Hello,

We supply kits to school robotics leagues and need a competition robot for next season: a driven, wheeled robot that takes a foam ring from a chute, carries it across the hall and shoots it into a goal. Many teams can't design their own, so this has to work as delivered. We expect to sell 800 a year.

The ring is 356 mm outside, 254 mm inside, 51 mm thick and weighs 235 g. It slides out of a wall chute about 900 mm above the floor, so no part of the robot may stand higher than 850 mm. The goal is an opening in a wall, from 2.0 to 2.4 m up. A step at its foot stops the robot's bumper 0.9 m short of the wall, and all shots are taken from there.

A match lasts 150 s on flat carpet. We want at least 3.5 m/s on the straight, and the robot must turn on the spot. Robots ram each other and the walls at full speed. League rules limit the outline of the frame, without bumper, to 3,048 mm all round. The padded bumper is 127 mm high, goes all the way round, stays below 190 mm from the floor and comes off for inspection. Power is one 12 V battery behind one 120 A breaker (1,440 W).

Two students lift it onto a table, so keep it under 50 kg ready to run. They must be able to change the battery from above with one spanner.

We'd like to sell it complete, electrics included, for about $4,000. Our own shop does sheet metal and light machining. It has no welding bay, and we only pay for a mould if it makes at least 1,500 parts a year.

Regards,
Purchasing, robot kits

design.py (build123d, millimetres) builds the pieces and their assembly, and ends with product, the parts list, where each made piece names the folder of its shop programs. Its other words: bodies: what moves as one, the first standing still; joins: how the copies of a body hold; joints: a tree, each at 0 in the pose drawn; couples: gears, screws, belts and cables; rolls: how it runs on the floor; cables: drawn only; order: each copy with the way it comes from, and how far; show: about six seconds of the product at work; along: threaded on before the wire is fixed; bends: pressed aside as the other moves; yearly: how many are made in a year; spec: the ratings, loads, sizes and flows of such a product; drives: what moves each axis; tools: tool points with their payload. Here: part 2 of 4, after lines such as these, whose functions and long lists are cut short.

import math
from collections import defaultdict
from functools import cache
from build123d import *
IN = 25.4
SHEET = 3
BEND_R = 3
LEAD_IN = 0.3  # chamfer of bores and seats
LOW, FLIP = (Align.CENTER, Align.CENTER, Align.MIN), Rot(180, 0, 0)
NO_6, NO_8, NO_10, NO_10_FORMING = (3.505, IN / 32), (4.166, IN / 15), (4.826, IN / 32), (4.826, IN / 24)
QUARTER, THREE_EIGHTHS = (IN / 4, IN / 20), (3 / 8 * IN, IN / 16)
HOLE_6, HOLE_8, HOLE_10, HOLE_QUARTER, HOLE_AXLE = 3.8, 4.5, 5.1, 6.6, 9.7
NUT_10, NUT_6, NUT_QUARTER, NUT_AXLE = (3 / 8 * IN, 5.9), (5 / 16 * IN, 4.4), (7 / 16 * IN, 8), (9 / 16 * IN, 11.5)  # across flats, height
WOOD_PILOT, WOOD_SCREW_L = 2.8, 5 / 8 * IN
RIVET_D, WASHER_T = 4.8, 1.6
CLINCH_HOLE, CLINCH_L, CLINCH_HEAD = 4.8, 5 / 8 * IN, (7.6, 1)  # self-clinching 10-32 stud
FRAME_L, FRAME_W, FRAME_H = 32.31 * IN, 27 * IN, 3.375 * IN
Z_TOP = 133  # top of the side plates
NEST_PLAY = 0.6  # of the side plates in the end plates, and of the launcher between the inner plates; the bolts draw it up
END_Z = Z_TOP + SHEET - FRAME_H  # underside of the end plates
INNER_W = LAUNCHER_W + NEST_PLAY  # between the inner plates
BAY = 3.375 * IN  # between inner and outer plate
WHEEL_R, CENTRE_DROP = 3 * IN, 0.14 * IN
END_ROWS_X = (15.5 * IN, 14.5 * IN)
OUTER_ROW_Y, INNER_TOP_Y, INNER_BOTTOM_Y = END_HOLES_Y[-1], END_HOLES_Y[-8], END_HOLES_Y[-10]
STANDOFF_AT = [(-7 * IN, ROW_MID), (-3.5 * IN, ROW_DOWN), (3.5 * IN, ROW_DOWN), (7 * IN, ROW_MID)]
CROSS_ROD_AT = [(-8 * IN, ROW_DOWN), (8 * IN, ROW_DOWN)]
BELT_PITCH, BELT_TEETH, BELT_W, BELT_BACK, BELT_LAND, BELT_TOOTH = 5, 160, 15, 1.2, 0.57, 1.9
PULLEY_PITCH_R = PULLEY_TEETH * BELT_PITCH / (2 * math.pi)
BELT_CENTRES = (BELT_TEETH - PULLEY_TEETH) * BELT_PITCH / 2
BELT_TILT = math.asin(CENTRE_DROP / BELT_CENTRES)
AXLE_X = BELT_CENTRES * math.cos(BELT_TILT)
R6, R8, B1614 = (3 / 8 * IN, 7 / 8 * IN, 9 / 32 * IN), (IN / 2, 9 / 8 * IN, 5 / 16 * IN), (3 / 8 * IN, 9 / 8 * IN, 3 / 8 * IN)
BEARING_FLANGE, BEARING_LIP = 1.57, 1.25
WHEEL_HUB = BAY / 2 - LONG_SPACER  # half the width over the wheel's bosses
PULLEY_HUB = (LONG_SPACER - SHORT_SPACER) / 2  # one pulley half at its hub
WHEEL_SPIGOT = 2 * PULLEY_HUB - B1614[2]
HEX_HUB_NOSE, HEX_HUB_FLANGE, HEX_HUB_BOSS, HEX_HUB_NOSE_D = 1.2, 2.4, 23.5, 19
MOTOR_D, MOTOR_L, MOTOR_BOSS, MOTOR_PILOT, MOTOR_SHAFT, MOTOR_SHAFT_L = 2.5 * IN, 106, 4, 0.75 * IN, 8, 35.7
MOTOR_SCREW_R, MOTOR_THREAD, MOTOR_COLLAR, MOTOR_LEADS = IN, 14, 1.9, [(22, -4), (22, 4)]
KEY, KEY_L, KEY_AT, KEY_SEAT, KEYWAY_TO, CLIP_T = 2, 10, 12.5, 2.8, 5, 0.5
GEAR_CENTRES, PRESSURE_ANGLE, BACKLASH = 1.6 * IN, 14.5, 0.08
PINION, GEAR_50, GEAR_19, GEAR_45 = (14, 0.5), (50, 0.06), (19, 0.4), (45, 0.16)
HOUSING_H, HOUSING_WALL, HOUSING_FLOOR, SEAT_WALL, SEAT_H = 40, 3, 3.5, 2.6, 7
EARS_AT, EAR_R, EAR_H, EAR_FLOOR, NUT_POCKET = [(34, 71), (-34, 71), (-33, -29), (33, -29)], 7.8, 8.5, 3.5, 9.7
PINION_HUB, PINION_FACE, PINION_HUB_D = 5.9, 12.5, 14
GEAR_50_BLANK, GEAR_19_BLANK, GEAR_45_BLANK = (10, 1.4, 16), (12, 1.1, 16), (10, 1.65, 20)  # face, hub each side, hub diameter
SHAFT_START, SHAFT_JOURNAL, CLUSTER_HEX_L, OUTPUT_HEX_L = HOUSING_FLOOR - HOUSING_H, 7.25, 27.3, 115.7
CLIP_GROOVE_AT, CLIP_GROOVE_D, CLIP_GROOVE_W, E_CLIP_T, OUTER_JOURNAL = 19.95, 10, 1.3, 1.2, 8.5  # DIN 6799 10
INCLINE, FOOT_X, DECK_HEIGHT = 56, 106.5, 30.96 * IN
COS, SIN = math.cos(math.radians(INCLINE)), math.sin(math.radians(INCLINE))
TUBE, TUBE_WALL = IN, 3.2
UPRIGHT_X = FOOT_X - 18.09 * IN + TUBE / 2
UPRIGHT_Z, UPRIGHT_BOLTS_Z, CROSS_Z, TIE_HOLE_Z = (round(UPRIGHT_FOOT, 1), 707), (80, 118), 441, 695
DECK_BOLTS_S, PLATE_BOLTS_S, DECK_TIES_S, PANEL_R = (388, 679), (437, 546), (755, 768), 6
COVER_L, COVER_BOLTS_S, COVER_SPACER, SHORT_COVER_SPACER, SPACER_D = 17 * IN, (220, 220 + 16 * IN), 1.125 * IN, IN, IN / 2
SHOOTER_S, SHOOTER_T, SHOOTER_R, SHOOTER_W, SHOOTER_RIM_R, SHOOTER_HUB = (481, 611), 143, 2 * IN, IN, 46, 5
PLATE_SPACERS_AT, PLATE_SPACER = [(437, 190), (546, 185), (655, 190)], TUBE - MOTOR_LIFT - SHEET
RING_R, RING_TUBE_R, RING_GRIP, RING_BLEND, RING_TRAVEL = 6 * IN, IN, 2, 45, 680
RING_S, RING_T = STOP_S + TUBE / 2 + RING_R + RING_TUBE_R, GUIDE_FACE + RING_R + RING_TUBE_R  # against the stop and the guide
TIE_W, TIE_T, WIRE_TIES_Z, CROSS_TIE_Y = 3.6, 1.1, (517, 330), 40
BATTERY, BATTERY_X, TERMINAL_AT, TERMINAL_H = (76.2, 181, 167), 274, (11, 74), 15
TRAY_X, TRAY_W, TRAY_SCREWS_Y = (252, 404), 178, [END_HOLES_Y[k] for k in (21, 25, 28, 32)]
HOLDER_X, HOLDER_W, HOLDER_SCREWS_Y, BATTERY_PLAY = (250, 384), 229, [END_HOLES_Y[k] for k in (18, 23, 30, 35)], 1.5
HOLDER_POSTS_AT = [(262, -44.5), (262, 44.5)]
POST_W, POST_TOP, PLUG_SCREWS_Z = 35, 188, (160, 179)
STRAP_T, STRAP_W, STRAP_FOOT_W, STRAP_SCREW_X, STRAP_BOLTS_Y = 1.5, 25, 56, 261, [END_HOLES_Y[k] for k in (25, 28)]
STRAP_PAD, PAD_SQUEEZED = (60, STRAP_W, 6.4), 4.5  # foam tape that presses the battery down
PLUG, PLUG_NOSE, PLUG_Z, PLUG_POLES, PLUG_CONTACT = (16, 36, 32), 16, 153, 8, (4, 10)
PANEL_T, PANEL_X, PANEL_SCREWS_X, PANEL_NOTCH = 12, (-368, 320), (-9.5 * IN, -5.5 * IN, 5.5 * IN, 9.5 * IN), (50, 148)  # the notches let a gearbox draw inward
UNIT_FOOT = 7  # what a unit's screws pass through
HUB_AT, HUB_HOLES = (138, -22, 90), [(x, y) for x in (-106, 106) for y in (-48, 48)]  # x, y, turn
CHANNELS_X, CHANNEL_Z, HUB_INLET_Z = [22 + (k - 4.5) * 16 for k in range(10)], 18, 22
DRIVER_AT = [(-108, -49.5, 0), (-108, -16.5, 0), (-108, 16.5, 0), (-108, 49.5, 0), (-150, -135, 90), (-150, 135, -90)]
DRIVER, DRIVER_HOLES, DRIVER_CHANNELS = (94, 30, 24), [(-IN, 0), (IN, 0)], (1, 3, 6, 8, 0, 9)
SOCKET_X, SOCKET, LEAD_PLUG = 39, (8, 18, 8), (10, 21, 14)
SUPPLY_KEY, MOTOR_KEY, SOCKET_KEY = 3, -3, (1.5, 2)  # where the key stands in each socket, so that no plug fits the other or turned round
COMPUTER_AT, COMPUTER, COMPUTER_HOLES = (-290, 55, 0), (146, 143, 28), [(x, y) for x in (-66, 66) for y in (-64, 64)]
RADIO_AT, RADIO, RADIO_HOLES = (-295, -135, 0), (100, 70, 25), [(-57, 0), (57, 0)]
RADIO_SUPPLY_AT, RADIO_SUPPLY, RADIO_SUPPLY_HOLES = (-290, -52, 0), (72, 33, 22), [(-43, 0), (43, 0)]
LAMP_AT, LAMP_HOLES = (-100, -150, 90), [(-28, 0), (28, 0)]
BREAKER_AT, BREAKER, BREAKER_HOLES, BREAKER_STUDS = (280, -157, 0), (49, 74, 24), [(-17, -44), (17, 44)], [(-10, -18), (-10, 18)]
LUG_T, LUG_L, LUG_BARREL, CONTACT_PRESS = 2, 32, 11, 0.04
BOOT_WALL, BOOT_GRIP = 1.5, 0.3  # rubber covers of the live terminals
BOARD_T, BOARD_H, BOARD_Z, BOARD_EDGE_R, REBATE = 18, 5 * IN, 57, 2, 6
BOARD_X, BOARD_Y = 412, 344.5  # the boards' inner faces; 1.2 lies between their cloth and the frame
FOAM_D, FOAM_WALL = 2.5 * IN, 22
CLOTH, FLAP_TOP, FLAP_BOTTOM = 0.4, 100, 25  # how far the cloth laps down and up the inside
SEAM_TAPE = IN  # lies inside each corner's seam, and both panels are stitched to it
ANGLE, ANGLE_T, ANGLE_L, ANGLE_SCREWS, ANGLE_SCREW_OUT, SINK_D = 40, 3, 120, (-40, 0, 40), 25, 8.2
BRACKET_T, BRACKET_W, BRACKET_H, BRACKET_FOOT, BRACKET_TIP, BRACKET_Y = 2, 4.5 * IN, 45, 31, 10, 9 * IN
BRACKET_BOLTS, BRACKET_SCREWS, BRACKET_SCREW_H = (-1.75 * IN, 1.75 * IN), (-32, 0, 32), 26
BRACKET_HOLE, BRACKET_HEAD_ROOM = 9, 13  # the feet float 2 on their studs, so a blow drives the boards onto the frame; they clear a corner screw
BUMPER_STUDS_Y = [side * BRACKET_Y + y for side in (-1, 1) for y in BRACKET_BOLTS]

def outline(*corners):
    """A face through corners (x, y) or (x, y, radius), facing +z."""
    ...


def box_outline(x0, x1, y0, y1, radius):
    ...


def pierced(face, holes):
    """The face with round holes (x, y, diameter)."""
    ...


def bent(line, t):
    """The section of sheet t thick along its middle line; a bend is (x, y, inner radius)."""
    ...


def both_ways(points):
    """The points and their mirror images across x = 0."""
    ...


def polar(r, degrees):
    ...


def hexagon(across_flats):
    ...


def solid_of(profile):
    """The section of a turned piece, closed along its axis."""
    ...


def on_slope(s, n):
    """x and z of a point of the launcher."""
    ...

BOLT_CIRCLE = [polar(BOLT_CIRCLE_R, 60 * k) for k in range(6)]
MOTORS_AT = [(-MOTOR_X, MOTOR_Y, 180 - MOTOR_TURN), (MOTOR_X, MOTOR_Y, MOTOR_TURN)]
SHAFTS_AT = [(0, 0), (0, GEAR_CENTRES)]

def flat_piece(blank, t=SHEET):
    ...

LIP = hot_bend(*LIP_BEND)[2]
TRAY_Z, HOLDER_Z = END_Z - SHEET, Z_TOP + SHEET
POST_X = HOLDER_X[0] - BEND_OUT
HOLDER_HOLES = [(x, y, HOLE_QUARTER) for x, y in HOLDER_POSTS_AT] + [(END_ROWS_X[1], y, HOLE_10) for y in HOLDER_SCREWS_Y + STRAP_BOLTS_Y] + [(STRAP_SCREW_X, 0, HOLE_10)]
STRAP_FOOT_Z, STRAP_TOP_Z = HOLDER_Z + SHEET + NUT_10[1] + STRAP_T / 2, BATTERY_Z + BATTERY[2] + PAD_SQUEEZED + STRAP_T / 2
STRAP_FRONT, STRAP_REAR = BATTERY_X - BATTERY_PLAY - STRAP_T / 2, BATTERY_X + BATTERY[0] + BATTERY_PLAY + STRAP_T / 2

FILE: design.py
STRAP_LINE = [
    (STRAP_SCREW_X - 7, STRAP_FOOT_Z), (STRAP_FRONT, STRAP_FOOT_Z, STRAP_T), (STRAP_FRONT, STRAP_TOP_Z, STRAP_T), (STRAP_REAR, STRAP_TOP_Z, STRAP_T),
    (END_ROWS_X[1] - 11, STRAP_FOOT_Z + PLATE_SPACER, STRAP_T), (END_ROWS_X[1] + 9, STRAP_FOOT_Z + PLATE_SPACER),
]
STRAP_FOOT_L = 16


def battery_tray_blank():
    holes = [(x, y, HOLE_QUARTER) for x, y in HOLDER_POSTS_AT] + [(END_ROWS_X[0], y, HOLE_10) for y in TRAY_SCREWS_Y]
    return pierced(box_outline(*TRAY_X, -TRAY_W / 2, TRAY_W / 2, PANEL_R), holes + [(BATTERY_X + BATTERY[0] / 2, y, 40) for y in (-55, 0, 55)])


@cache
def make_battery_tray():
    return flat_piece(battery_tray_blank())


def battery_frame_blank():
    with BuildSketch() as frame:
        add(box_outline(*HOLDER_X, -HOLDER_W / 2, HOLDER_W / 2, PANEL_R))
        with Locations((BATTERY_X + BATTERY[0] / 2, 0)):
            RectangleRounded(BATTERY[0] + 2 * BATTERY_PLAY, BATTERY[1] + 2 * BATTERY_PLAY, 2, mode=Mode.SUBTRACT)
    return pierced(frame.sketch, HOLDER_HOLES)


@cache
def make_battery_frame():
    with BuildPart() as frame:
        extrude(battery_frame_blank(), SHEET)
        post = [(HOLDER_X[0] + 1, SHEET / 2), (POST_X + SHEET / 2, SHEET / 2, BEND_R), (POST_X + SHEET / 2, POST_TOP - HOLDER_Z)]
        extrude(Plane.XZ * bent(post, SHEET), POST_W / 2, both=True)
        with BuildSketch(Plane.YZ.offset(POST_X)):
            with Locations(*[(0, z - HOLDER_Z) for z in PLUG_SCREWS_Z]):
                Circle(HOLE_6 / 2)
        extrude(amount=SHEET, mode=Mode.SUBTRACT)
    return frame.part


@cache
def make_battery_strap():
    end, foot_z = STRAP_LINE[-1][0], STRAP_LINE[-1][1] - STRAP_T / 2
    with BuildPart() as strap:
        extrude(Plane.XZ * bent(STRAP_LINE, STRAP_T), STRAP_W / 2, both=True)
        extrude(Plane.XY.offset(foot_z) * box_outline(end - STRAP_FOOT_L, end, -STRAP_FOOT_W / 2, STRAP_FOOT_W / 2, 4), STRAP_T)
        with Locations((STRAP_SCREW_X, 0), *[(END_ROWS_X[1], y) for y in STRAP_BOLTS_Y]):
            Hole(HOLE_10 / 2, 2 * STRAP_TOP_Z)
    return strap.part


def unit_holes(at, holes):
    """Where the screws of a unit at (x, y, turn) meet the panel."""
    (cos, sin), (x, y) = polar(1, at[2]), at[:2]
    return [(x + u * cos - v * sin, y + u * sin + v * cos) for u, v in holes]


UNITS = [(HUB_AT, HUB_HOLES), (COMPUTER_AT, COMPUTER_HOLES), (RADIO_AT, RADIO_HOLES), (RADIO_SUPPLY_AT, RADIO_SUPPLY_HOLES), (LAMP_AT, LAMP_HOLES), (BREAKER_AT, BREAKER_HOLES)]
UNIT_SCREWS_AT = [p for at, holes in UNITS + [(at, DRIVER_HOLES) for at in DRIVER_AT] for p in unit_holes(at, holes)]
PANEL_SCREWS_AT = [(x, side * INNER_BOTTOM_Y) for x in PANEL_SCREWS_X for side in (-1, 1)]


def electronics_panel_blank():
    (front, rear), (gap, deep), side, bay = PANEL_X, PANEL_NOTCH, INNER_W / 2, TRAY_W / 2 + 4
    half = [(front, side), (-gap, side), (-gap, deep), (gap, deep), (gap, side), (rear, side), (rear, bay), (TRAY_X[0] - 4, bay)]
    edge = outline(*[(x, y, PANEL_R) for x, y in half + [(x, -y) for x, y in half[::-1]]])
    return pierced(edge, [(x, y, HOLE_10) for x, y in PANEL_SCREWS_AT] + [(x, y, WOOD_PILOT) for x, y in UNIT_SCREWS_AT])


@cache
def make_electronics_panel():
    return flat_piece(electronics_panel_blank(), PANEL_T)


# ---------------------------------------------------------------- bumper
# Boards, foam and cloth lie along x with y up; z = 0 is the board's inner face, but for the foam its own axis, and the bumper's outside lies toward -z.

BRACKET_V = HOLDER_Z - BOARD_Z
BRACKET_SCREW_V = BRACKET_V + BRACKET_SCREW_H
BRACKET_SCREWS_AT = [(side * BRACKET_Y + x, BRACKET_SCREW_V) for side in (-1, 1) for x in BRACKET_SCREWS]
PAD = BOARD_T + FOAM_D


def angle_pilots(half):
    return [(side * (half + ANGLE_T - ANGLE_SCREW_OUT), BOARD_H / 2 + v) for side in (-1, 1) for v in ANGLE_SCREWS]


def board(half, beyond, steps, pilots):
    """A backing board that runs on beyond the inner corners; steps (start, depth) are cut across its ends."""
    with BuildPart() as plank:
        Box(2 * (half + beyond), BOARD_H, BOARD_T, align=(Align.CENTER, Align.MIN, Align.MAX))
        fillet(plank.edges().filter_by(Axis.X).group_by(Axis.Z)[-1], BOARD_EDGE_R)
        for start, depth in steps:
            with Locations((start + ANGLE, 0), (-start - ANGLE, 0)):
                Box(2 * ANGLE, 3 * BOARD_H, 2 * depth, mode=Mode.SUBTRACT)
        with Locations(*pilots):
            Hole(WOOD_PILOT / 2)
    return plank.part


SIDE_BOARD = BOARD_X, BOARD_T, [(BOARD_X + ANGLE_T - ANGLE, ANGLE_T), (BOARD_X, REBATE)], angle_pilots(BOARD_X)
END_BOARD = BOARD_Y, REBATE, [(BOARD_Y + ANGLE_T - ANGLE, ANGLE_T)], angle_pilots(BOARD_Y) + BRACKET_SCREWS_AT


@cache
def make_side_board():
    return board(*SIDE_BOARD)


@cache
def make_end_board():
    return board(*END_BOARD)


def mitres(half, reach):
    """The plan of a length that is half long at z = 0, and mitred at both ends."""
    return Plane.XZ * outline(*both_ways([(half + reach, -reach), (half - reach, reach)]))


def foam(half):
    with BuildPart() as length:
        with BuildSketch(Plane.YZ):
            Circle(FOAM_D / 2)
            Circle(FOAM_D / 2 - FOAM_WALL, mode=Mode.SUBTRACT)
        extrude(amount=half + 2 * PAD, both=True)
        extrude(mitres(half + PAD - FOAM_D / 2, FOAM_D), FOAM_D, both=True, mode=Mode.INTERSECT)
    return length.part


@cache
def make_side_foam():
    return foam(BOARD_X)


@cache
def make_end_foam():
    return foam(BOARD_Y)


def cloth_section(inside=0):
    """Round board and foam."""
    out, edge, pad = CLOTH / 2 - inside, BOARD_EDGE_R - inside, FOAM_D / 2 - inside
    line = [(BOARD_H - FLAP_TOP, out), (BOARD_H + out, out, edge), (BOARD_H + out, -PAD - out, pad), (-out, -PAD - out, pad), (-out, out, edge), (FLAP_BOTTOM, out)]
    return Plane.YZ * bent(line, CLOTH)


def cloth(half, holes):
    with BuildPart() as cover:
        extrude(cloth_section(), half + 2 * PAD, both=True)
        extrude(mitres(half, PAD + 2), 2 * BOARD_H, both=True, mode=Mode.INTERSECT)
        if holes:
            with Locations(*holes):
                Cylinder(HOLE_8 / 2, 4 * CLOTH, mode=Mode.SUBTRACT)
    return cover.part


@cache
def make_seam_tape():
    """Round the padding at an inner corner that lies on x = 0, half of it on each side of the mitre."""
    half, near, far = SEAM_TAPE / 2, BOARD_T, PAD + 1
    with BuildPart() as tape:
        extrude(cloth_section(CLOTH), 2 * PAD)
        extrude(Plane.XZ * outline((near, -near), (far, -far), (far - half, -far), (near - half, -near)), 2 * BOARD_H, both=True, mode=Mode.INTERSECT)
        mirror(about=Plane((0, 0, 0), z_dir=(1, 0, 1)))
    return tape.part


@cache
def make_side_cloth():
    return cloth(BOARD_X, [])


@cache
def make_end_cloth():
    return cloth(BOARD_Y, BRACKET_SCREWS_AT)


@cache
def make_corner_angle():
    with BuildPart() as angle:
        extrude(outline((0, 0), (ANGLE, 0), (ANGLE, ANGLE_T), (ANGLE_T, ANGLE_T), (ANGLE_T, ANGLE), (0, ANGLE)), ANGLE_L / 2, both=True)
        for v in ANGLE_SCREWS:
            with Locations(Plane((ANGLE_SCREW_OUT, ANGLE_T, v), z_dir=(0, 1, 0)), Plane((ANGLE_T, ANGLE_SCREW_OUT, v), z_dir=(1, 0, 0))):
                CounterSinkHole(HOLE_8 / 2, SINK_D / 2, ANGLE_T, 90)
    return angle.part


BRACKET_BOLT_Z = BOARD_X - CLOTH - END_ROWS_X[0]
BRACKET_FOOT_W, WING_START = BRACKET_W - 5 * BRACKET_T, 3 * BRACKET_T
BRACKET_FOOT_HOLES = [(x, BRACKET_HOLE) for x in BRACKET_BOLTS] + both_ways([(INNER_TOP_Y - BRACKET_Y, BRACKET_HEAD_ROOM)])


@cache
def make_bumper_bracket():
    """Its back lies on z = 0 and its foot on y = 0; two tapered wings stiffen it."""
    t, side = BRACKET_T, (BRACKET_W - BRACKET_T) / 2
    with BuildPart() as bracket:
        extrude(Plane.XZ.offset(-BRACKET_H) * bent([(-side, BRACKET_FOOT), (-side, t / 2, t), (side, t / 2, t), (side, BRACKET_FOOT)], t), BRACKET_H - WING_START)
        extrude(Plane.YZ * outline((WING_START, 0), (BRACKET_H, 0), (BRACKET_H, BRACKET_TIP), (WING_START + 4, BRACKET_FOOT), (WING_START, BRACKET_FOOT)), BRACKET_W, both=True, mode=Mode.INTERSECT)
        extrude(Plane.YZ * bent([(WING_START + 1, t / 2), (t / 2, t / 2, t), (t / 2, BRACKET_FOOT)], t), BRACKET_FOOT_W / 2, both=True)
        with Locations(*[(x, BRACKET_SCREW_H) for x in BRACKET_SCREWS]):
            Hole(HOLE_8 / 2)
        for x, d in BRACKET_FOOT_HOLES:
            with Locations(Plane.XZ * Pos(x, BRACKET_BOLT_Z)):
                Hole(d / 2)
    return bracket.part


# ---------------------------------------------------------------- bought: fasteners

AXLE_BOLT_L, COVER_BOLT_L, ROD_SCREW_L, PULLEY_SCREW_L, PLUG_SCREW_L = 4.25 * IN, 3 * IN, 0.75 * IN, 1.25 * IN, IN
ANGLE_SCREW = (4, 14)


def shank(d, length, point=0.5):
    return [(d / 2 - point, -length), (d / 2, 2 * point - length), (d / 2, 0)]


def cap_screw(d, length, head, key):
    with BuildPart() as screw:
        revolve(solid_of([*shank(d, length, 0.3), (head / 2, 0), (head / 2, d - 0.4), (head / 2 - 0.4, d)]), Axis.Z)
        extrude(Plane.XY.offset(d) * hexagon(key), -0.55 * d, mode=Mode.SUBTRACT)
    return screw.part


def hex_screw(d, length, flats, height, washer=0):
    with BuildPart() as screw:
        revolve(solid_of(shank(d, length) + ([(washer / 2, 0), (washer / 2, 0.8)] if washer else [])), Axis.Z)
        extrude(hexagon(flats), height)
    return screw.part


def locknut(d, flats, height):
    with BuildPart() as nut:
        extrude(hexagon(flats), 0.7 * height)
        Cylinder(flats / 2 - 0.2, height, align=LOW)
        Hole(d / 2)
    return nut.part


@cache
def make_screw(inches):
    return cap_screw(NO_10[0], inches * IN, 5 / 16 * IN, 5 / 32 * IN)


@cache
def make_plug_screw():
    return cap_screw(NO_6[0], PLUG_SCREW_L, 5.7, 7 / 64 * IN)


@cache
def make_cover_bolt():
    return hex_screw(QUARTER[0], COVER_BOLT_L, NUT_QUARTER[0], 4)


@cache
def make_axle_bolt():
    return hex_screw(THREE_EIGHTHS[0], AXLE_BOLT_L, NUT_AXLE[0], 6)


@cache
def make_rod_screw():
    return hex_screw(QUARTER[0], ROD_SCREW_L, 3 / 8 * IN, 4.8, 12.7)


@cache
def make_pulley_screw():
    """A pan head with a T25 recess, so that a bit reaches it in the pulley's dish."""
    with BuildPart() as screw:
        revolve(solid_of([*shank(NO_10_FORMING[0], PULLEY_SCREW_L), (4.75, 0), (4.75, 2), (3.2, 3.4)]), Axis.Z)
        with BuildSketch(Plane.XY.offset(3.4)):
            Circle(2.25)
            with PolarLocations(2.5, 6):
                Circle(0.9, mode=Mode.SUBTRACT)
        extrude(amount=-2, mode=Mode.SUBTRACT)
    return screw.part


@cache
def make_clinch_stud():
    d, height = CLINCH_HEAD
    with BuildPart() as stud:
        revolve(solid_of([*shank(NO_10[0], CLINCH_L), (d / 2, 0), (d / 2, height)]), Axis.Z)
    return stud.part


@cache
def make_spacer(bore, length):
    with BuildPart() as spacer:
        Cylinder(SPACER_D / 2, length, align=LOW)
        Hole(bore / 2)
    return spacer.part


@cache
def make_locknut(thread, size):
    return locknut(thread[0], *size)


@cache
def make_washer(bore, outside):
    with BuildPart() as washer:
        Cylinder(outside / 2, WASHER_T, align=LOW)
        Hole(bore / 2)
    return washer.part


def cross_recess(top):
    with BuildSketch(Plane.XY.offset(top)) as recess:
        Rectangle(4.2, 1)
        Rectangle(1, 4.2)
    return recess.sketch


@cache
def make_wood_screw():
    with BuildPart() as screw:
        revolve(solid_of([*shank(NO_8[0], WOOD_SCREW_L, 1.7), (4, 0), (4, 1.6), (2.6, 2.9)]), Axis.Z)
        extrude(cross_recess(2.9), -2, mode=Mode.SUBTRACT)
    return screw.part


@cache
def make_angle_screw():
    d, length = ANGLE_SCREW
    with BuildPart() as screw:
        revolve(solid_of([*shank(d, length, 1.8)[:2], (d / 2, -d / 2), (d, 0)]), Axis.Z)
        extrude(cross_recess(0), -2, mode=Mode.SUBTRACT)
    return screw.part


@cache
def make_rivet():
    """A 3/16 in blind rivet as set in a gusset and one tube wall, the stub of its mandrel inside."""
    r, grip = RIVET_D / 2, SHEET + TUBE_WALL
    with BuildPart() as rivet:
        revolve(solid_of([(r, -grip - 4.3), (3.5, -grip - 2), (r, -grip), (r, 0), (5.05, 0), (5.05, 0.7), (3.4, 1.7), (1.5, 2), (1.5, 0.7)]), Axis.Z)
    return rivet.part


@cache
def make_staple():
    with BuildPart() as staple:
        extrude(Plane.XZ * bent([(-5, -9.3), (-5, 0.35, 0.2), (5, 0.35, 0.2), (5, -9.3)], 0.7), 0.6, both=True)
    return staple.part


@cache
def make_key():
    with BuildPart() as key:
        Box(KEY, KEY, KEY_L, align=(Align.MIN, Align.CENTER, Align.MIN))
    return key.part


@cache
def make_push_on_clip():
    with BuildPart() as clip:
        Cylinder(7.5, CLIP_T, align=LOW)
        Hole(MOTOR_SHAFT / 2 - 0.015)
        with PolarLocations(MOTOR_SHAFT / 2, 6):
            Box(3, 0.8, 4 * CLIP_T, mode=Mode.SUBTRACT)
    return clip.part


@cache
def make_e_clip():
    with BuildPart() as clip:
        Cylinder(CLIP_GROOVE_D, E_CLIP_T, align=LOW)
        Hole(CLIP_GROOVE_D / 2)
        extrude(outline((0, -4.2), (4, -4.2), (11, -6), (11, 6), (4, 4.2), (0, 4.2)), E_CLIP_T, mode=Mode.SUBTRACT)
    return clip.part


def tie(loop, head):
    """A cable tie closed round the corners (x, y, radius) of loop."""
    with BuildPart() as strap:
        with BuildSketch():
            add(outline(*loop))
            offset(amount=TIE_T)
            add(outline(*loop), mode=Mode.SUBTRACT)
        extrude(amount=TIE_W / 2, both=True)
        with Locations(head):
            Box(5, 5, TIE_W + 2.4)
    return strap.part


@cache
def make_wire_tie():
    """Round a frame tube and two leads on its +y face."""
    half = TUBE / 2
    return tie([(-half, -half, 0.5), (half, -half, 0.5), (half, half + 0.5, 0.5), (4, half + 5.4, 3), (-4, half + 5.4, 3), (-half, half + 0.5, 0.5)], (-half - 2.8, 0))


@cache
def make_deck_tie():
    """Through the top of an upright and two holes in the deck, in the plane of x and z."""
    front, back, low, high = UPRIGHT_X - TUBE / 2, UPRIGHT_X + TUBE / 2, DECK_TIES_S[0] + 1.2, DECK_TIES_S[1] - 1.2
    lip = [(LIP * Pos(s, 0, z)).position for s, z in ((low, -3), (low, SHEET), (high, SHEET), (high, -3))]
    loop = [(front, TIE_HOLE_Z + 1.2), (back, TIE_HOLE_Z + 1.2), (back, UPRIGHT_Z[1] + 0.5), *[on_slope(p.X, p.Z - TUBE - SHEET) for p in lip], (front, UPRIGHT_Z[1] + 0.5)]
    return tie([(x, z, 2 if k == 3 else 0.2) for k, (x, z) in enumerate(loop)], (front - 2.8, TIE_HOLE_Z + 8))


# ---------------------------------------------------------------- bought: bearings, belts and motors


def race_split(size):
    """Radii of the inner ring's land and of the outer ring's bore."""
    return size[0] / 2 + 0.3 * (size[1] - size[0]) / 2 + 0.6, size[1] / 2 - 1.6


def raceway(size, play):
    """(r, z) of the inner ring's land and groove, play further out."""
    r, middle = race_split(size)[0] + play, size[2] / 2
    return [(r, middle - 1.6), (r - 1, middle - 0.6), (r - 1, middle + 0.6), (r, middle + 1.6)]


@cache
def make_bearing_outer(size, flanged=False):
    """Outer ring with its shields and its row of balls, as one; a flange lies at z = 0."""
    (inner, land), r, w = race_split(size), size[1] / 2, size[2]
    rim = [(r + BEARING_LIP, 0), (r + BEARING_LIP, BEARING_FLANGE), (r, BEARING_FLANGE)] if flanged else [(r - 0.3, 0), (r, 0.3)]
    with BuildPart() as ring:
        revolve(Plane.XZ * outline((inner + 0.03, 0.3), (land, 0.3), (land, 0), *rim, (r, w - 0.3), (r - 0.3, w), (land, w), (land, w - 0.3), (inner + 0.03, w - 0.3), *raceway(size, 0.03)[::-1]), Axis.Z)
    return ring.part


@cache
def make_bearing_inner(size, hex_bore=False):
    with BuildPart() as ring:
        revolve(solid_of([(race_split(size)[0], 0), *raceway(size, 0), (race_split(size)[0], size[2])]), Axis.Z)
        if hex_bore:
            extrude(hexagon(size[0]), size[2], mode=Mode.SUBTRACT)
        else:
            Hole(size[0] / 2)
            chamfer(ring.edges().filter_by(GeomType.CIRCLE).group_by(SortBy.RADIUS)[0], LEAD_IN)
    return ring.part


@cache
def make_belt():
    """Round pulleys at the origin and at x = BELT_CENTRES."""
    r, wrap = PULLEY_PITCH_R, math.pi * PULLEY_PITCH_R

    def at(s, inward):
        half, s = divmod(s % (BELT_TEETH * BELT_PITCH), BELT_CENTRES + wrap)
        x, y = (s, r - inward) if s < BELT_CENTRES else polar(r - inward, 90 - math.degrees((s - BELT_CENTRES) / r))
        x += BELT_CENTRES * (s >= BELT_CENTRES)
        return (BELT_CENTRES - x, -y) if half else (x, y)

    tooth = [(-1.7, BELT_LAND - 0.06), (-0.8, BELT_LAND + BELT_TOOTH), (0.8, BELT_LAND + BELT_TOOTH), (1.7, BELT_LAND - 0.06)]
    with BuildPart() as belt:
        with BuildSketch():
            with Locations((BELT_CENTRES / 2, 0)):
                SlotCenterToCenter(BELT_CENTRES, 2 * (r + BELT_BACK))
            add(outline(*[at((k + 0.5) * BELT_PITCH + BELT_TILT * r + s, h) for k in range(BELT_TEETH) for s, h in tooth]), mode=Mode.SUBTRACT)
        extrude(amount=BELT_W / 2, both=True)
    return belt.part


@cache
def make_motor_case():
    """Its face lies on z = 0, the shaft points to +z."""
    r, back, bush = MOTOR_D / 2, -MOTOR_L, MOTOR_SHAFT / 2 + 0.02
    skin = [(bush, 1.5), (MOTOR_PILOT / 2, 1.5), (MOTOR_PILOT / 2, 0), (r - 1, 0), (r - 0.4, -0.6), (r - 0.4, -7), (r, -7), (r, back + 7), (r - 0.4, back + 7), (r - 0.4, back + 1), (r - 1.4, back), (15, back), (14, back - MOTOR_BOSS), (0, back - MOTOR_BOSS)]
    room = [(0, back + 1), (bush, back + 1), (bush, back + 12), (21, back + 12), (21, -14), (bush, -14)]
    with BuildPart() as case:
        revolve(Plane.XZ * outline(*skin, *room), Axis.Z)
        with Locations((-MOTOR_SCREW_R, 0), (MOTOR_SCREW_R, 0)):
            Hole(NO_10[0] / 2, MOTOR_THREAD)
        with Locations(*[(x, y, back) for x, y in MOTOR_LEADS]):
            Cylinder(3.4, 4)  # grommets of the leads
    return case.part


@cache
def make_motor_rotor():
    r, back = MOTOR_SHAFT / 2 - 0.005, -MOTOR_L
    armature = [(r, back + 2), (r, back + 12.2), (10, back + 12.2), (10, -78), (20.3, -78), (20.3, -18), (6, -18), (6, -14.2), (r, -14.2)]
    with BuildPart() as rotor:
        revolve(solid_of([*armature, (r, 1.6), (6, 1.6), (6, MOTOR_COLLAR), (r, MOTOR_COLLAR), (r, MOTOR_SHAFT_L - 0.5), (r - 0.5, MOTOR_SHAFT_L)]), Axis.Z)
        with Locations((KEY_SEAT, 0, KEY_AT)):
            Box(KEY, KEY, MOTOR_SHAFT_L, align=(Align.MIN, Align.CENTER, Align.MIN), mode=Mode.SUBTRACT)
    return rotor.part


# ---------------------------------------------------------------- bought: electrics and the ring


def block(x0, x1, y0, y1, z0, z1, radius=1):
    with BuildPart() as lump:
        extrude(Plane.XY.offset(z0) * box_outline(x0, x1, y0, y1, radius), z1 - z0)
    return lump.part


def case(size, holes, radius, ears=False):
    """A unit's case, its screws in wells or on ears."""
    with BuildPart() as unit:
        extrude(box_outline(-size[0] / 2, size[0] / 2, -size[1] / 2, size[1] / 2, radius), size[2])
        chamfer(unit.edges().group_by(Axis.Z)[-1], 1.5)
        if ears:
            with BuildSketch():
                for x, y in holes:
                    SlotCenterPoint((x * 0.8, y) if abs(x) > abs(y) else (x, y * 0.8), (x, y), 12)
            extrude(amount=UNIT_FOOT)
        with Locations(*[(x, y, UNIT_FOOT) for x, y in holes]):
            Cylinder(5.5, size[2], align=LOW, mode=Mode.SUBTRACT)
            Hole(HOLE_8 / 2)
    return unit.part


@cache
def make_battery():
    (deep, wide, high), (x, y) = BATTERY, TERMINAL_AT
    with BuildPart() as battery:
        Box(deep, wide, high, align=(Align.MIN, Align.CENTER, Align.MIN))
        fillet(battery.edges().filter_by(Axis.Z), 3)
        chamfer(battery.edges().group_by(Axis.Z)[-1], 1.2)
        with BuildSketch(Plane.XY.offset(high - 22)):  # seam of the lid
            with Locations((deep / 2, 0)):
                Rectangle(deep + 2, wide + 2)
                RectangleRounded(deep - 1, wide - 1, 2.5, mode=Mode.SUBTRACT)
        extrude(amount=1, mode=Mode.SUBTRACT)
        for side in (-1, 1):
            add(block(-2, 32, side * wide / 2 - 30, side * wide / 2 + 30, high - TERMINAL_H, high + 1), mode=Mode.SUBTRACT)
            with Locations((x, side * y, high - TERMINAL_H)):
                Box(SHEET, 12, TERMINAL_H, align=(Align.MIN, Align.CENTER, Align.MIN))
            with Locations(Plane.YZ.offset(x) * Pos(side * y, high - TERMINAL_H / 2)):
                Cylinder(HOLE_10 / 2, 4 * SHEET, mode=Mode.SUBTRACT)
    return battery.part


@cache
def make_strap_pad():
    """At its free thickness, hanging from z = 0."""
    with BuildPart() as pad:
        Box(*STRAP_PAD, align=(Align.CENTER, Align.CENTER, Align.MAX))
    return pad.part


@cache
def make_lug():
    """Its palm lies on z = 0, the sleeved barrel points to +x."""
    with BuildPart() as lug:
        with BuildSketch():
            with Locations((4, 0)):
                SlotOverall(21, 12)
            Circle(HOLE_QUARTER / 2, mode=Mode.SUBTRACT)
        extrude(amount=LUG_T)
        with BuildSketch(Plane.YZ.offset(11)):
            with Locations((0, LUG_BARREL / 2)):
                Circle(LUG_BARREL / 2)
        extrude(amount=LUG_L - 11)
    return lug.part


@cache
def make_battery_boot():
    """Lies as its lug does: the neck grips the barrel, and the hood stands on the battery, over tab, screw and nut."""
    start, end, half, low, high = -TERMINAL_H / 2, 15, 6.3, -8.3, LUG_BARREL + 0.3
    with BuildPart() as boot:
        extrude(Plane.YZ.offset(start) * box_outline(-half - BOOT_WALL, half + BOOT_WALL, low - BOOT_WALL, high + BOOT_WALL, 2), end + BOOT_WALL - start)
        fillet(boot.edges().group_by(Axis.X)[-1], 0.8)
        with Locations(Plane.YZ.offset(end) * Pos(0, LUG_BARREL / 2)):
            Cylinder(LUG_BARREL / 2 + BOOT_WALL - BOOT_GRIP, LUG_L - 2 - end, align=LOW)
            Cylinder((LUG_BARREL - BOOT_GRIP) / 2, LUG_L, align=LOW, mode=Mode.SUBTRACT)
        extrude(Plane.YZ.offset(start) * box_outline(-half, half, low, high, 0.5), end - start, mode=Mode.SUBTRACT)
    return boot.part


@cache
def make_stud_cap():
    """Lies as its lug does, open below: the roof grips the nut's collar, and a tunnel covers the palm up to the sleeve."""
    room, shoulder, roof, half, tunnel = 6.7, LUG_T + 0.7 * NUT_QUARTER[1] + 0.1, 13.5, 6.2, (8.5, 24)
    with BuildPart() as cap:
        Cylinder(room + BOOT_WALL, roof + BOOT_WALL, align=LOW)
        fillet(cap.edges().group_by(Axis.Z)[-1], 2)
        extrude(Plane.YZ * outline(*both_ways([(half + BOOT_WALL, 0), (half + BOOT_WALL, LUG_BARREL + 0.2 + BOOT_WALL, 5)])), tunnel[1])
        Cylinder(room, shoulder, align=LOW, mode=Mode.SUBTRACT)
        Cylinder((NUT_QUARTER[0] - BOOT_GRIP) / 2 - 0.2, roof, align=LOW, mode=Mode.SUBTRACT)
        Box(tunnel[0], 2 * half, shoulder, align=(Align.MIN, Align.CENTER, Align.MIN), mode=Mode.SUBTRACT)
        extrude(Plane.YZ.offset(tunnel[0]) * outline(*both_ways([(half, 0), (half, LUG_BARREL + 0.2, 3.5)])), tunnel[1], mode=Mode.SUBTRACT)
    return cap.part


@cache
def make_plug():
    """One half of the two-pole plug; the leads leave at z = 0, and its nose laps the other half's."""
    deep, wide, long = PLUG
    with BuildPart() as plug:
        extrude(box_outline(-deep / 2, deep / 2, -wide / 2, wide / 2, 2), long)
        add(block(0, deep / 2 - 1, 2 - wide / 2, wide / 2 - 2, long, long + PLUG_NOSE))
        for x, z, d, mode in ((deep / 4, long + PLUG_NOSE, PLUG_CONTACT[0] + CONTACT_PRESS, Mode.ADD), (-deep / 4, long - PLUG_CONTACT[1], PLUG_CONTACT[0], Mode.SUBTRACT)):
            with Locations((x, -PLUG_POLES, z), (x, PLUG_POLES, z)):
                Cylinder(d / 2, PLUG_CONTACT[1], align=LOW, mode=mode)  # contacts and their sockets
        with Locations(*[(x, y, z) for x in (-deep / 2, deep / 2) for y in (-12, 12) for z in (5, 12, 19, 26)]):
            Box(1.6, 14, 2, mode=Mode.SUBTRACT)  # finger grooves
        with Locations(*[Plane.YZ * Pos(0, z - PLUG_Z) for z in PLUG_SCREWS_Z]):
            Hole(HOLE_6 / 2)
    return plug.part


@cache
def make_main_breaker():
    with BuildPart() as breaker:
        add(case(BREAKER, BREAKER_HOLES, 6, ears=True))
        with Locations(*[(x, y, BREAKER[2]) for x, y in BREAKER_STUDS]):
            Cylinder(QUARTER[0] / 2, 13, align=LOW)
        add(block(6, 22, -20, 20, BREAKER[2], BREAKER[2] + 10, 3))
    return breaker.part


@cache
def make_breaker_button():
    with BuildPart() as button:
        Cylinder(5, 6, align=LOW)
        fillet(button.edges().group_by(Axis.Z)[-1], 1.5)
    return button.part


HUB_BASE, HUB_SPINE, HUB_EDGE, HUB_END = 10, 26, 55, 112

TERMINALS_X, TERMINALS_Y = (CHANNELS_X[0] - 8, CHANNELS_X[-1] + 6), 31
HUB_INLET_Y, HUB_TOP, HUB_CAN = 14, HUB_SPINE + 8, (-95, 29, HUB_SPINE + 12)


@cache
def make_distribution_hub():
    """Its channels stand along both long sides, the battery's leads enter at -x."""
    with BuildPart() as hub:
        add(case((2 * HUB_END, 2 * HUB_EDGE + 1, HUB_BASE), HUB_HOLES, 6))
        add(block(-62, HUB_END - 4, -30, 30, HUB_BASE, HUB_SPINE, 3))
        add(block(-HUB_END, -62, -38, 38, HUB_BASE - 2, HUB_TOP, 3))
        for y in ((TERMINALS_Y, HUB_EDGE), (-HUB_EDGE, -TERMINALS_Y)):
            add(block(*TERMINALS_X, *y, HUB_BASE - 2, HUB_SPINE - 2))  # spring terminals
        add(block(-82, -68, -16, 16, HUB_TOP - 1, HUB_TOP), mode=Mode.SUBTRACT)  # voltage display
        add(block(HUB_CAN[0] - 8, HUB_CAN[0] + 8, HUB_CAN[1] - 5, HUB_CAN[1] + 5, HUB_TOP, HUB_CAN[2]))  # CAN terminal
        add(block(-106, -97, -32, -28.5, HUB_TOP - 6, HUB_TOP, 1.5), mode=Mode.SUBTRACT)  # USB socket
        for x in (-88, -81, -74, -67):
            add(block(x - 1.5, x + 1.5, -35, -23, HUB_TOP - 4, HUB_TOP), mode=Mode.SUBTRACT)  # spare sockets for small fuses
        for x in CHANNELS_X:
            for y in (-15, 15):
                add(block(x - 3, x + 3, y - 10, y + 10, HUB_SPINE - 6, HUB_SPINE + 1), mode=Mode.SUBTRACT)  # breaker sockets
    return hub.part


@cache
def make_terminal_levers():
    with BuildPart() as row:
        add(block(*TERMINALS_X, TERMINALS_Y, HUB_EDGE, HUB_SPINE - 2, HUB_SPINE + 4))
        with Locations(*[(x + dx, 42, HUB_SPINE + 4) for x in CHANNELS_X for dx in (-4, 4)]):
            Box(4, 20, 8, align=LOW)
    return row.part


@cache
def make_inlet_lever():
    with BuildPart() as lever:
        add(block(2 - HUB_END, -86, -7, 7, HUB_TOP, HUB_TOP + 4, 3))
        with Locations((10 - HUB_END, 0, HUB_TOP + 4)):
            Hole(1.25, 3)
    return lever.part


@cache
def make_branch_breaker():
    with BuildPart() as breaker:
        add(block(-3 - CONTACT_PRESS / 2, 3 + CONTACT_PRESS / 2, -10, 10, 0, 6))
        add(block(-4, 4, -11, 11, 6, 20, 2))
    return breaker.part


DRIVER_POLES, DRIVER_CAN = 5, 7


def keyed_socket(key, grow=0):
    with BuildSketch() as socket:
        RectangleRounded(SOCKET[0] + grow, SOCKET[1] + grow, 1)
        with Locations((SOCKET[0] / 2, key)):
            Rectangle(2 * SOCKET_KEY[0], SOCKET_KEY[1], mode=Mode.SUBTRACT)
    return socket.sketch


@cache
def make_lead_plug(key):
    """Its nose points to -z, and two leads leave its top."""
    with BuildPart() as plug:
        extrude(keyed_socket(key, CONTACT_PRESS), 0.5 - SOCKET[2])
        chamfer(plug.edges().group_by(Axis.Z)[0], 0.5)
        extrude(box_outline(-LEAD_PLUG[0] / 2, LEAD_PLUG[0] / 2, -LEAD_PLUG[1] / 2, LEAD_PLUG[1] / 2, 1.5), LEAD_PLUG[2])
        with Locations(*[(0, side * LEAD_PLUG[1] / 2, z) for side in (-1, 1) for z in (5, 8, 11)]):
            Box(LEAD_PLUG[0], 1.2, 1.5, mode=Mode.SUBTRACT)  # finger grooves
    return plug.part


@cache
def make_motor_controller():
    """All sockets are on top: the supply's at +x, the motor's at -x, and two for CAN between them."""
    long, wide, high = DRIVER
    with BuildPart() as unit:
        add(case(DRIVER, DRIVER_HOLES, 4))
        with Locations(*[(x, 0, high) for x in (-16, -12, -8, 8, 12, 16)]):
            Box(2, wide, 8, mode=Mode.SUBTRACT)  # cooling fins
        for y in (-DRIVER_CAN, DRIVER_CAN):
            add(block(-4, 4, y - 3, y + 3, high, high + 3))
        for x, key in ((SOCKET_X, SUPPLY_KEY), (-SOCKET_X, MOTOR_KEY)):
            extrude(Pos(x, 0, high) * keyed_socket(key), -SOCKET[2], mode=Mode.SUBTRACT)
    return unit.part


COMPUTER_PORTS = {"power": (58, -38), "CAN": (58, 40), "lamp": (58, -20), "Ethernet": (-30, -58)}


@cache
def make_robot_controller():
    high = COMPUTER[2]
    with BuildPart() as unit:
        add(case(COMPUTER, COMPUTER_HOLES, 12))
        add(block(-42, 42, -40, 40, high, high + 5, 8))
        add(block(-24, 24, -4, 4, high + 1, high + 6), mode=Mode.SUBTRACT)  # expansion port
        for x0, x1, y0, y1 in ((-66, -56, -45, 45), (-45, 45, 55, 65), (0, 45, -65, -55)):
            add(block(x0, x1, y0, y1, high - 7, high + 1), mode=Mode.SUBTRACT)  # PWM, digital and analogue headers
        for x, y in COMPUTER_PORTS.values():
            add(block(x - 6, x + 6, y - 7, y + 7, high, high + 6))
        add(block(49, 67, -6, 24, high, high + 4))
        for y in (0, 8, 17):
            add(block(52, 64, y - 2.5, y + 2.5, high - 5, high + 4, 0.5), mode=Mode.SUBTRACT)  # USB sockets
        with Locations((-50, -62, high), (-50, -53, high)):
            Cylinder(2.5, 3)  # reset and user buttons
        with Locations(*[(x, side * COMPUTER[1] / 2, 8) for x in (-45, 45) for side in (-1, 1)]):
            Box(8, 3, 5, mode=Mode.SUBTRACT)  # slots for ties
    return unit.part


@cache
def make_radio():
    with BuildPart() as unit:
        add(case(RADIO, RADIO_HOLES, 10, ears=True))
        with Locations(*[(x, -8, RADIO[2]) for x in range(-30, 31, 10)]):
            Box(3, 30, 2, mode=Mode.SUBTRACT)
        add(block(17, 33, 16, 30, RADIO[2], RADIO[2] + 4))  # Ethernet plug, which also brings its supply
    return unit.part


@cache
def make_radio_supply():
    with BuildPart() as unit:
        add(case(RADIO_SUPPLY, RADIO_SUPPLY_HOLES, 4, ears=True))
        for x in (-25, 0, 25):
            add(block(x - 7, x + 7, -7, 7, RADIO_SUPPLY[2], RADIO_SUPPLY[2] + 4))
    return unit.part


@cache
def make_signal_lamp():
    with BuildPart() as lamp:
        add(case((44, 44, 16), LAMP_HOLES, 20, ears=True))
        Cylinder(18, 52, align=LOW)
        fillet(lamp.edges().group_by(Axis.Z)[-1], 10)
    return lamp.part


@cache
def make_ring():
    """The foam ring as stored: it rests on the low cross tube, dented by the feed wheel."""
    with BuildSketch() as middle:
        Circle(RING_R)
        with Locations((SHOOTER_S[0] - RING_S, SHOOTER_T - RING_T)):
            Circle(SHOOTER_R + RING_TUBE_R - RING_GRIP, mode=Mode.SUBTRACT)
        fillet(middle.vertices().filter_by(lambda v: v.Y > 1), RING_BLEND)
    path = middle.wire()
    with BuildPart() as ring:
        with BuildSketch(Plane(path @ 0, x_dir=(0, 0, 1), z_dir=path % 0)):
            Circle(RING_TUBE_R)
        sweep(path=path)
    return ring.part


# ---------------------------------------------------------------- where each copy lies, what moves as one, and the order of work

PLACES, BODIES, JOINS, JOINTS, COUPLES = defaultdict(list), {"frame": []}, [], [], []
UP, DOWN = (0, 0, 1), (0, 0, -1)
LEFT, RIGHT = (Plane((0, side * INNER_W / 2, WHEEL_R), x_dir=(-side, 0, 0), z_dir=(0, side, 0)).location for side in (-1, 1))
SLOPE = Plane((FOOT_X, 0, Z_TOP), x_dir=(-COS, 0, SIN), z_dir=(SIN, 0, COS)).location


def put(name, *places, body="frame"):
    """Books copies of a piece at these places, and gives their names."""
    names = [f"{name}-{len(PLACES[name]) + k + 1}" for k in range(len(places))]
    PLACES[name] += places
    BODIES.setdefault(body, []).extend(names)
    return names


def point(place, *at):
    return [round(v, 4) for v in (place * Pos(*at)).position]


def way(place, *along):
    return [round(v, 6) for v in (place * Pos(*along)).position - place.position]


def step(names, direction, travel):
    return {"put": names, "from": list(direction), "travel": travel}


def along_own(names, travel, along=UP, beyond=None):
    """Steps that bring each copy in along its own axis; beyond(x, y) gives the further moves that lead out from there."""
    ways = defaultdict(list)
    for name in names:
        piece, _, number = name.rpartition("-")
        place = PLACES[piece][int(number) - 1]
        ways[tuple(way(place, *along)), tuple(beyond(*point(place, 0, 0, 0)[:2]) if beyond else ())].append(name)
    return [{"put": copies, "path": [[round(travel * v, 3) for v in direction], *map(list, moves)]} if moves else step(copies, direction, travel) for (direction, moves), copies in ways.items()]


def join(kind, host, names):
    JOINS.extend([name, host, kind] for name in names)


def screw_name(inches):
    return f"Screw 10-32 x {inches}"


def bolt(inches, grip, places, nut_first=False, screw_way=None, nut_way=None):
    """10-32 screws with their locknuts grip under the head, and the steps that fit them."""
    screws = along_own(put(screw_name(inches), *places), inches * IN + 3, beyond=screw_way)
    nuts = along_own(put("10-32 locknut", *[p * Pos(0, 0, -grip) * FLIP for p in places]), max(inches * IN - grip, NUT_10[1]) + 2, beyond=nut_way)
    return nuts + screws if nut_first else screws + nuts


def rivet(places):
    return along_own(put("Rivet", *places), 15)


def bearing(kind, place, host, outer_body, inner_body):
    outer, inner = put(f"{kind} outer ring", place, body=outer_body), put(f"{kind} inner ring", place, body=inner_body)
    join("press", host, outer)
    return outer + inner


def hinge(name, place):
    JOINTS.append({"name": name, "type": "hinge", "on": "frame", "moves": name, "at": point(place, 0, 0, 0), "axis": way(place, 0, 0, 1)})


def meshing(turn, teeth, other_teeth, direction):
    """How far the other gear, which lies in that direction, is turned so that the teeth mesh."""
    return direction + 180 - (180 - (direction - turn) * teeth) / other_teeth


def motor(face, turn, body):
    """A motor whose face lies at that place, its rotor turned by turn."""
    hinge(body, face)
    return put("Motor", face) + put("Motor rotor", face * Rot(0, 0, turn), body=body)


def keyed(shaft, rotor, name, start, length, body):
    """Key, hub or pinion, and push-on clip on a motor's shaft, and the steps that fit them."""
    key, hub, clip = (put(piece, shaft * Pos(x, 0, z), body=body) for piece, x, z in (("Motor key", KEY_SEAT, KEY_AT), (name, 0, start), ("Push-on clip", 0, start + length)))
    join("press", rotor, clip)  # its sprung teeth bite the shaft
    return hub[0], along_own(key, 40) + along_own(hub, 50) + along_own(clip, 30)


def gearbox(side, label):
    """An inner plate with its gearbox and two motors, as one group of steps."""
    out, inward, back = way(side, *UP), way(side, *DOWN), side * Pos(0, 0, -HOUSING_H)
    drive, cluster = f"{label} drive", f"{label} cluster"
    housing, plate = put("Gearbox housing", back), put("Inner plate", side)
    steps = [{"put": housing}]
    for (x, y), body in zip(SHAFTS_AT, (drive, cluster)):
        steps.append(step(bearing("R6 bearing", back * Pos(x, y, HOUSING_FLOOR), housing[0], "frame", body), out, 60))
    cluster_turn = meshing(0, GEAR_45[0], GEAR_19[0], 90)
    layshaft, mainshaft = side * Pos(0, GEAR_CENTRES, SHAFT_START) * Rot(0, 0, cluster_turn), side * Pos(0, 0, SHAFT_START)
    hinge(drive, side)
    hinge(cluster, layshaft)
    gear_z = SHAFT_JOURNAL + 0.1
    pinion_z = gear_z + GEAR_50_BLANK[0] + 2 * GEAR_50_BLANK[1]
    big, small = put("Cluster gear", layshaft * Pos(0, 0, gear_z), body=cluster), put("Cluster pinion", layshaft * Pos(0, 0, pinion_z), body=cluster)
    final = put("Output gear", mainshaft * Pos(0, 0, CLIP_GROOVE_AT + CLIP_GROOVE_W), body=drive)
    COUPLES.append({"follows": cluster, "drive": drive, "ratio": -GEAR_45[0] / GEAR_19[0], "between": small + final})
    for number, (x, y, turn) in enumerate(MOTORS_AT, 1):
        body, face = f"{label} motor {number}", back * Pos(x, y) * Rot(0, 0, turn)
        spin = meshing(cluster_turn, GEAR_50[0], PINION[0], math.degrees(math.atan2(y - GEAR_CENTRES, x))) - turn
        unit, shaft = motor(face, spin, body), face * Rot(0, 0, spin)
        steps += [step(unit, inward, 60), step(put(screw_name(0.625), *[face * Pos(r, 0, HOUSING_FLOOR) for r in (-MOTOR_SCREW_R, MOTOR_SCREW_R)]), out, 60)]
        steps += [step(put("Pinion washer", shaft * Pos(0, 0, MOTOR_COLLAR + k * WASHER_T), body=body), out, 50) for k in range(2)]
        pinion, fit = keyed(shaft, unit[1], "Motor pinion", MOTOR_COLLAR + 2 * WASHER_T, PINION_HUB + PINION_FACE, body)
        steps += fit
        COUPLES.append({"follows": body, "drive": cluster, "ratio": -GEAR_50[0] / PINION[0], "between": [pinion] + big})
    shaft, clip = put("Output shaft", mainshaft, body=drive), put("E-clip", mainshaft * Pos(0, 0, CLIP_GROOVE_AT + 0.05), body=drive)
    flange = side * Pos(0, 0, -BEARING_FLANGE)
    steps += [
        step(put("Cluster shaft", layshaft, body=cluster), out, 60), step(big, out, 60), step(small, out, 60),
        {"group": f"{label} output shaft", "steps": [{"put": shaft}, *along_own(clip, 25, (-1, 0, 0))]}, step([f"@{label} output shaft"], out, 60), step(final, out, 130),
        {"group": f"{label} inner plate", "steps": [
            {"put": plate}, step(bearing("Hex bearing", flange, plate[0], "frame", drive), inward, 40),
            step(bearing("FR6 bearing", flange * Pos(0, GEAR_CENTRES), plate[0], "frame", cluster), inward, 40)]},
        step([f"@{label} inner plate"], out, 130),
        *bolt(0.75, SHEET + EAR_FLOOR, [side * Pos(x, y, SHEET) for x, y in EARS_AT], nut_first=True),
    ]
    return {"group": f"{label} gearbox", "steps": steps}


def pulley(place, body, screw_seat=0):
    """Two halves on the wheel's face at that place: the steps that lay them on, the screws' step, and their names."""
    halves = [put("Pulley half", place * Pos(0, 0, PULLEY_HUB) * turn, body=body) for turn in (FLIP, Location())]
    screws = put("Pulley screw", *[place * Pos(x, y, 2 * PULLEY_HUB + screw_seat) for x, y in BOLT_CIRCLE], body=body)
    return [step(half, way(place, *UP), 30) for half in halves], step(screws, way(place, *UP), 40), halves[0] + halves[1]


def wheel(place, body):
    core, tread = put("Wheel core", place, body=body), put("Wheel tread", place, body=body)
    join("overmould", core[0], tread)
    return core[0], tread[0], [{"put": core}, {"put": tread, "in_place": "poured"}]  # injected round its core in a second mould


def wheel_bay(side, label, rearward):
    """Wheels, belts and outer plate of one side: their steps, and the centre wheel's tread. The rear belt runs outboard."""
    out, inward, drive, middle = way(side, *UP), way(side, *DOWN), f"{label} drive", side * Pos(0, 0, SHEET + BAY / 2)
    face, outer_face = Pos(0, 0, WHEEL_HUB), side * Pos(0, 0, SHEET + BAY)
    _, centre_tread, build = wheel(middle, drive)
    outboard, inboard = pulley(middle * face, drive), pulley(middle * FLIP * face, drive, HEX_HUB_FLANGE)
    hub = put("Hex hub", middle * Pos(0, 0, -WHEEL_HUB - 2 * PULLEY_HUB - HEX_HUB_FLANGE - HEX_HUB_NOSE), body=drive)
    wheels = [{"group": drive, "steps": [*build, *outboard[0], outboard[1], *inboard[0], step(hub, inward, 40), inboard[1]]}, {"put": [f"@{drive}"]}]
    axles, inner_spacers, outer_spacers = [], [], put("Hex spacer", middle * Pos(0, 0, WHEEL_HUB + WHEEL_SPIGOT + 0.15), body=drive)
    for end, x, turn, driver in (("rear", rearward, Location(), outboard[2]), ("front", -rearward, FLIP, inboard[2])):
        body, axle = f"{label} {end} wheel", middle * Pos(x * AXLE_X, CENTRE_DROP)
        place = axle * turn
        hinge(body, axle)
        core, _, build = wheel(place, body)
        halves, screws, driven = pulley(place * face, body)
        near = bearing("Wheel bearing", place * Pos(0, 0, WHEEL_HUB + WHEEL_SPIGOT), driven[1], body, "frame")
        far = bearing("Wheel bearing", place * Pos(0, 0, -WHEEL_HUB), core, body, "frame")
        tube = put("Distance tube", place * Pos(0, 0, B1614[2] - WHEEL_HUB))
        spacers = put("Short spacer", place * Pos(0, 0, BAY / 2) * FLIP), put("Long spacer", place * Pos(0, 0, -BAY / 2))
        inner_spacers += spacers[end == "rear"]
        outer_spacers += spacers[end == "front"]
        lane = point(Location(), 0, 0, (WHEEL_HUB + PULLEY_HUB) * (1 if end == "rear" else -1))
        belt = put("Drive belt", middle * Pos(*lane) * Rot(0, 90 - 90 * x, 0) * Rot(0, 0, math.degrees(BELT_TILT)))
        COUPLES.extend({"follows": body, "drive": drive, "ratio": 1, "between": list(pair), "belt": belt[0]} for pair in zip(driven, driver))
        wheels += [
            {"group": body, "steps": [*build, *halves, step(near, way(place, *UP), 30), screws, step(tube, way(place, *DOWN), 60), step(far, way(place, *DOWN), 30)]},
            step([f"@{body}"], out, 130), {"put": belt, "in_place": "wound"},
        ]
        axles.append(side * Pos(x * AXLE_X, CENTRE_DROP))
    plate = put("Outer plate", outer_face)
    return [
        step(put("Axle bolt", *[p * FLIP for p in axles]), inward, 130),  # heads inboard, backed by the jig, so that wheels and spacers have their axles to slide on
        step(inner_spacers, out, 130),
        {"group": f"{label} wheels", "steps": wheels}, step([f"@{label} wheels"], out, 130),  # a jig holds the three at their centres, with both belts on
        step(outer_spacers, out, 60),
        step(put("Standoff", *[side * Pos(x, y, SHEET) for x, y in STANDOFF_AT]), out, 130),
        *along_own(put("Rod screw", *[side * Pos(x, y) * FLIP for x, y in STANDOFF_AT]), 22),
        {"group": f"{label} outer plate", "steps": [{"put": plate}, step(bearing("FR8 bearing", outer_face * Pos(0, 0, -BEARING_FLANGE), plate[0], "frame", drive), inward, 30)]},
        step([f"@{label} outer plate"], out, 60),
        step(put("Rod screw", *[outer_face * Pos(x, y, SHEET) for x, y in STANDOFF_AT]), out, 45),
        # At 20 N m the nut clamps plates, spacers, inner rings and distance tube with 10 kN; friction then carries belt and wheel, and the thread doesn't bear on its hole
        step(put("3/8-16 locknut", *[p * Pos(0, 0, BAY + 2 * SHEET) for p in axles]), out, 45),
    ], centre_tread


def corner_bolts(top, bottom):
    """Screws down through the end plates' top flanges at (row, y), and up through their bottom flanges."""
    mirrored = lambda places: [(end * END_ROWS_X[row], side * y) for row, y in places for end in (-1, 1) for side in (-1, 1)]
    out_of_channel = lambda x, y: [(0, math.copysign(120, y), 0)] if abs(y) > INNER_W / 2 else [(math.copysign(60, -x), 0, 0), (0, 0, 150)]
    return [
        *bolt(0.5, 2 * SHEET, [Pos(x, y, HOLDER_Z) for x, y in mirrored(top)], nut_way=out_of_channel),
        *bolt(0.5, 2 * SHEET + NEST_PLAY, [Pos(x, y, END_Z) * FLIP for x, y in mirrored(bottom)], nut_way=out_of_channel),
    ]


def end_plate(end, label):
    """The steps that press the bumper's studs into an end plate, and slide it over the inner plates, whose rounded bends lead it on."""
    plate = put("End plate", Plane((end * FRAME_L / 2, 0, END_Z + FRAME_H / 2), x_dir=(0, -end, 0), z_dir=(-end, 0, 0)).location)
    studs = put("Bumper stud", *[Pos(end * END_ROWS_X[0], y, Z_TOP) * FLIP for y in BUMPER_STUDS_Y])
    join("press", plate[0], studs)
    return [{"group": f"{label} end plate", "steps": [{"put": plate}, *along_own(studs, 20, beyond=lambda x, y: [(-60 * end, 0, 0)])]}, step([f"@{label} end plate"], (end, 0, 0), 80)]


def chassis():
    """The steps of the rolling chassis, and the treads that it stands on."""
    steps = [
        gearbox(LEFT, "left"), gearbox(RIGHT, "right"), {"put": ["@left gearbox"]},
        step(put("Cross rod", *[LEFT * Pos(x, y) * FLIP for x, y in CROSS_ROD_AT]), way(LEFT, *DOWN), 200),
        step(["@right gearbox"], way(RIGHT, *UP), 200),
        *along_own(put("Rod screw", *[side * Pos(x, y, SHEET) for side in (LEFT, RIGHT) for x, y in CROSS_ROD_AT]), 30),
        *end_plate(-1, "front"), *end_plate(1, "rear"),
        *corner_bolts([(0, INNER_TOP_Y), (1, INNER_TOP_Y)], [(0, INNER_BOTTOM_Y)]),
    ]
    (left, left_tread), (right, right_tread) = wheel_bay(LEFT, "left", 1), wheel_bay(RIGHT, "right", -1)
    return steps + left + right + corner_bolts([(0, OUTER_ROW_Y), (1, OUTER_ROW_Y)], [(0, OUTER_ROW_Y)]), (left_tread, right_tread)
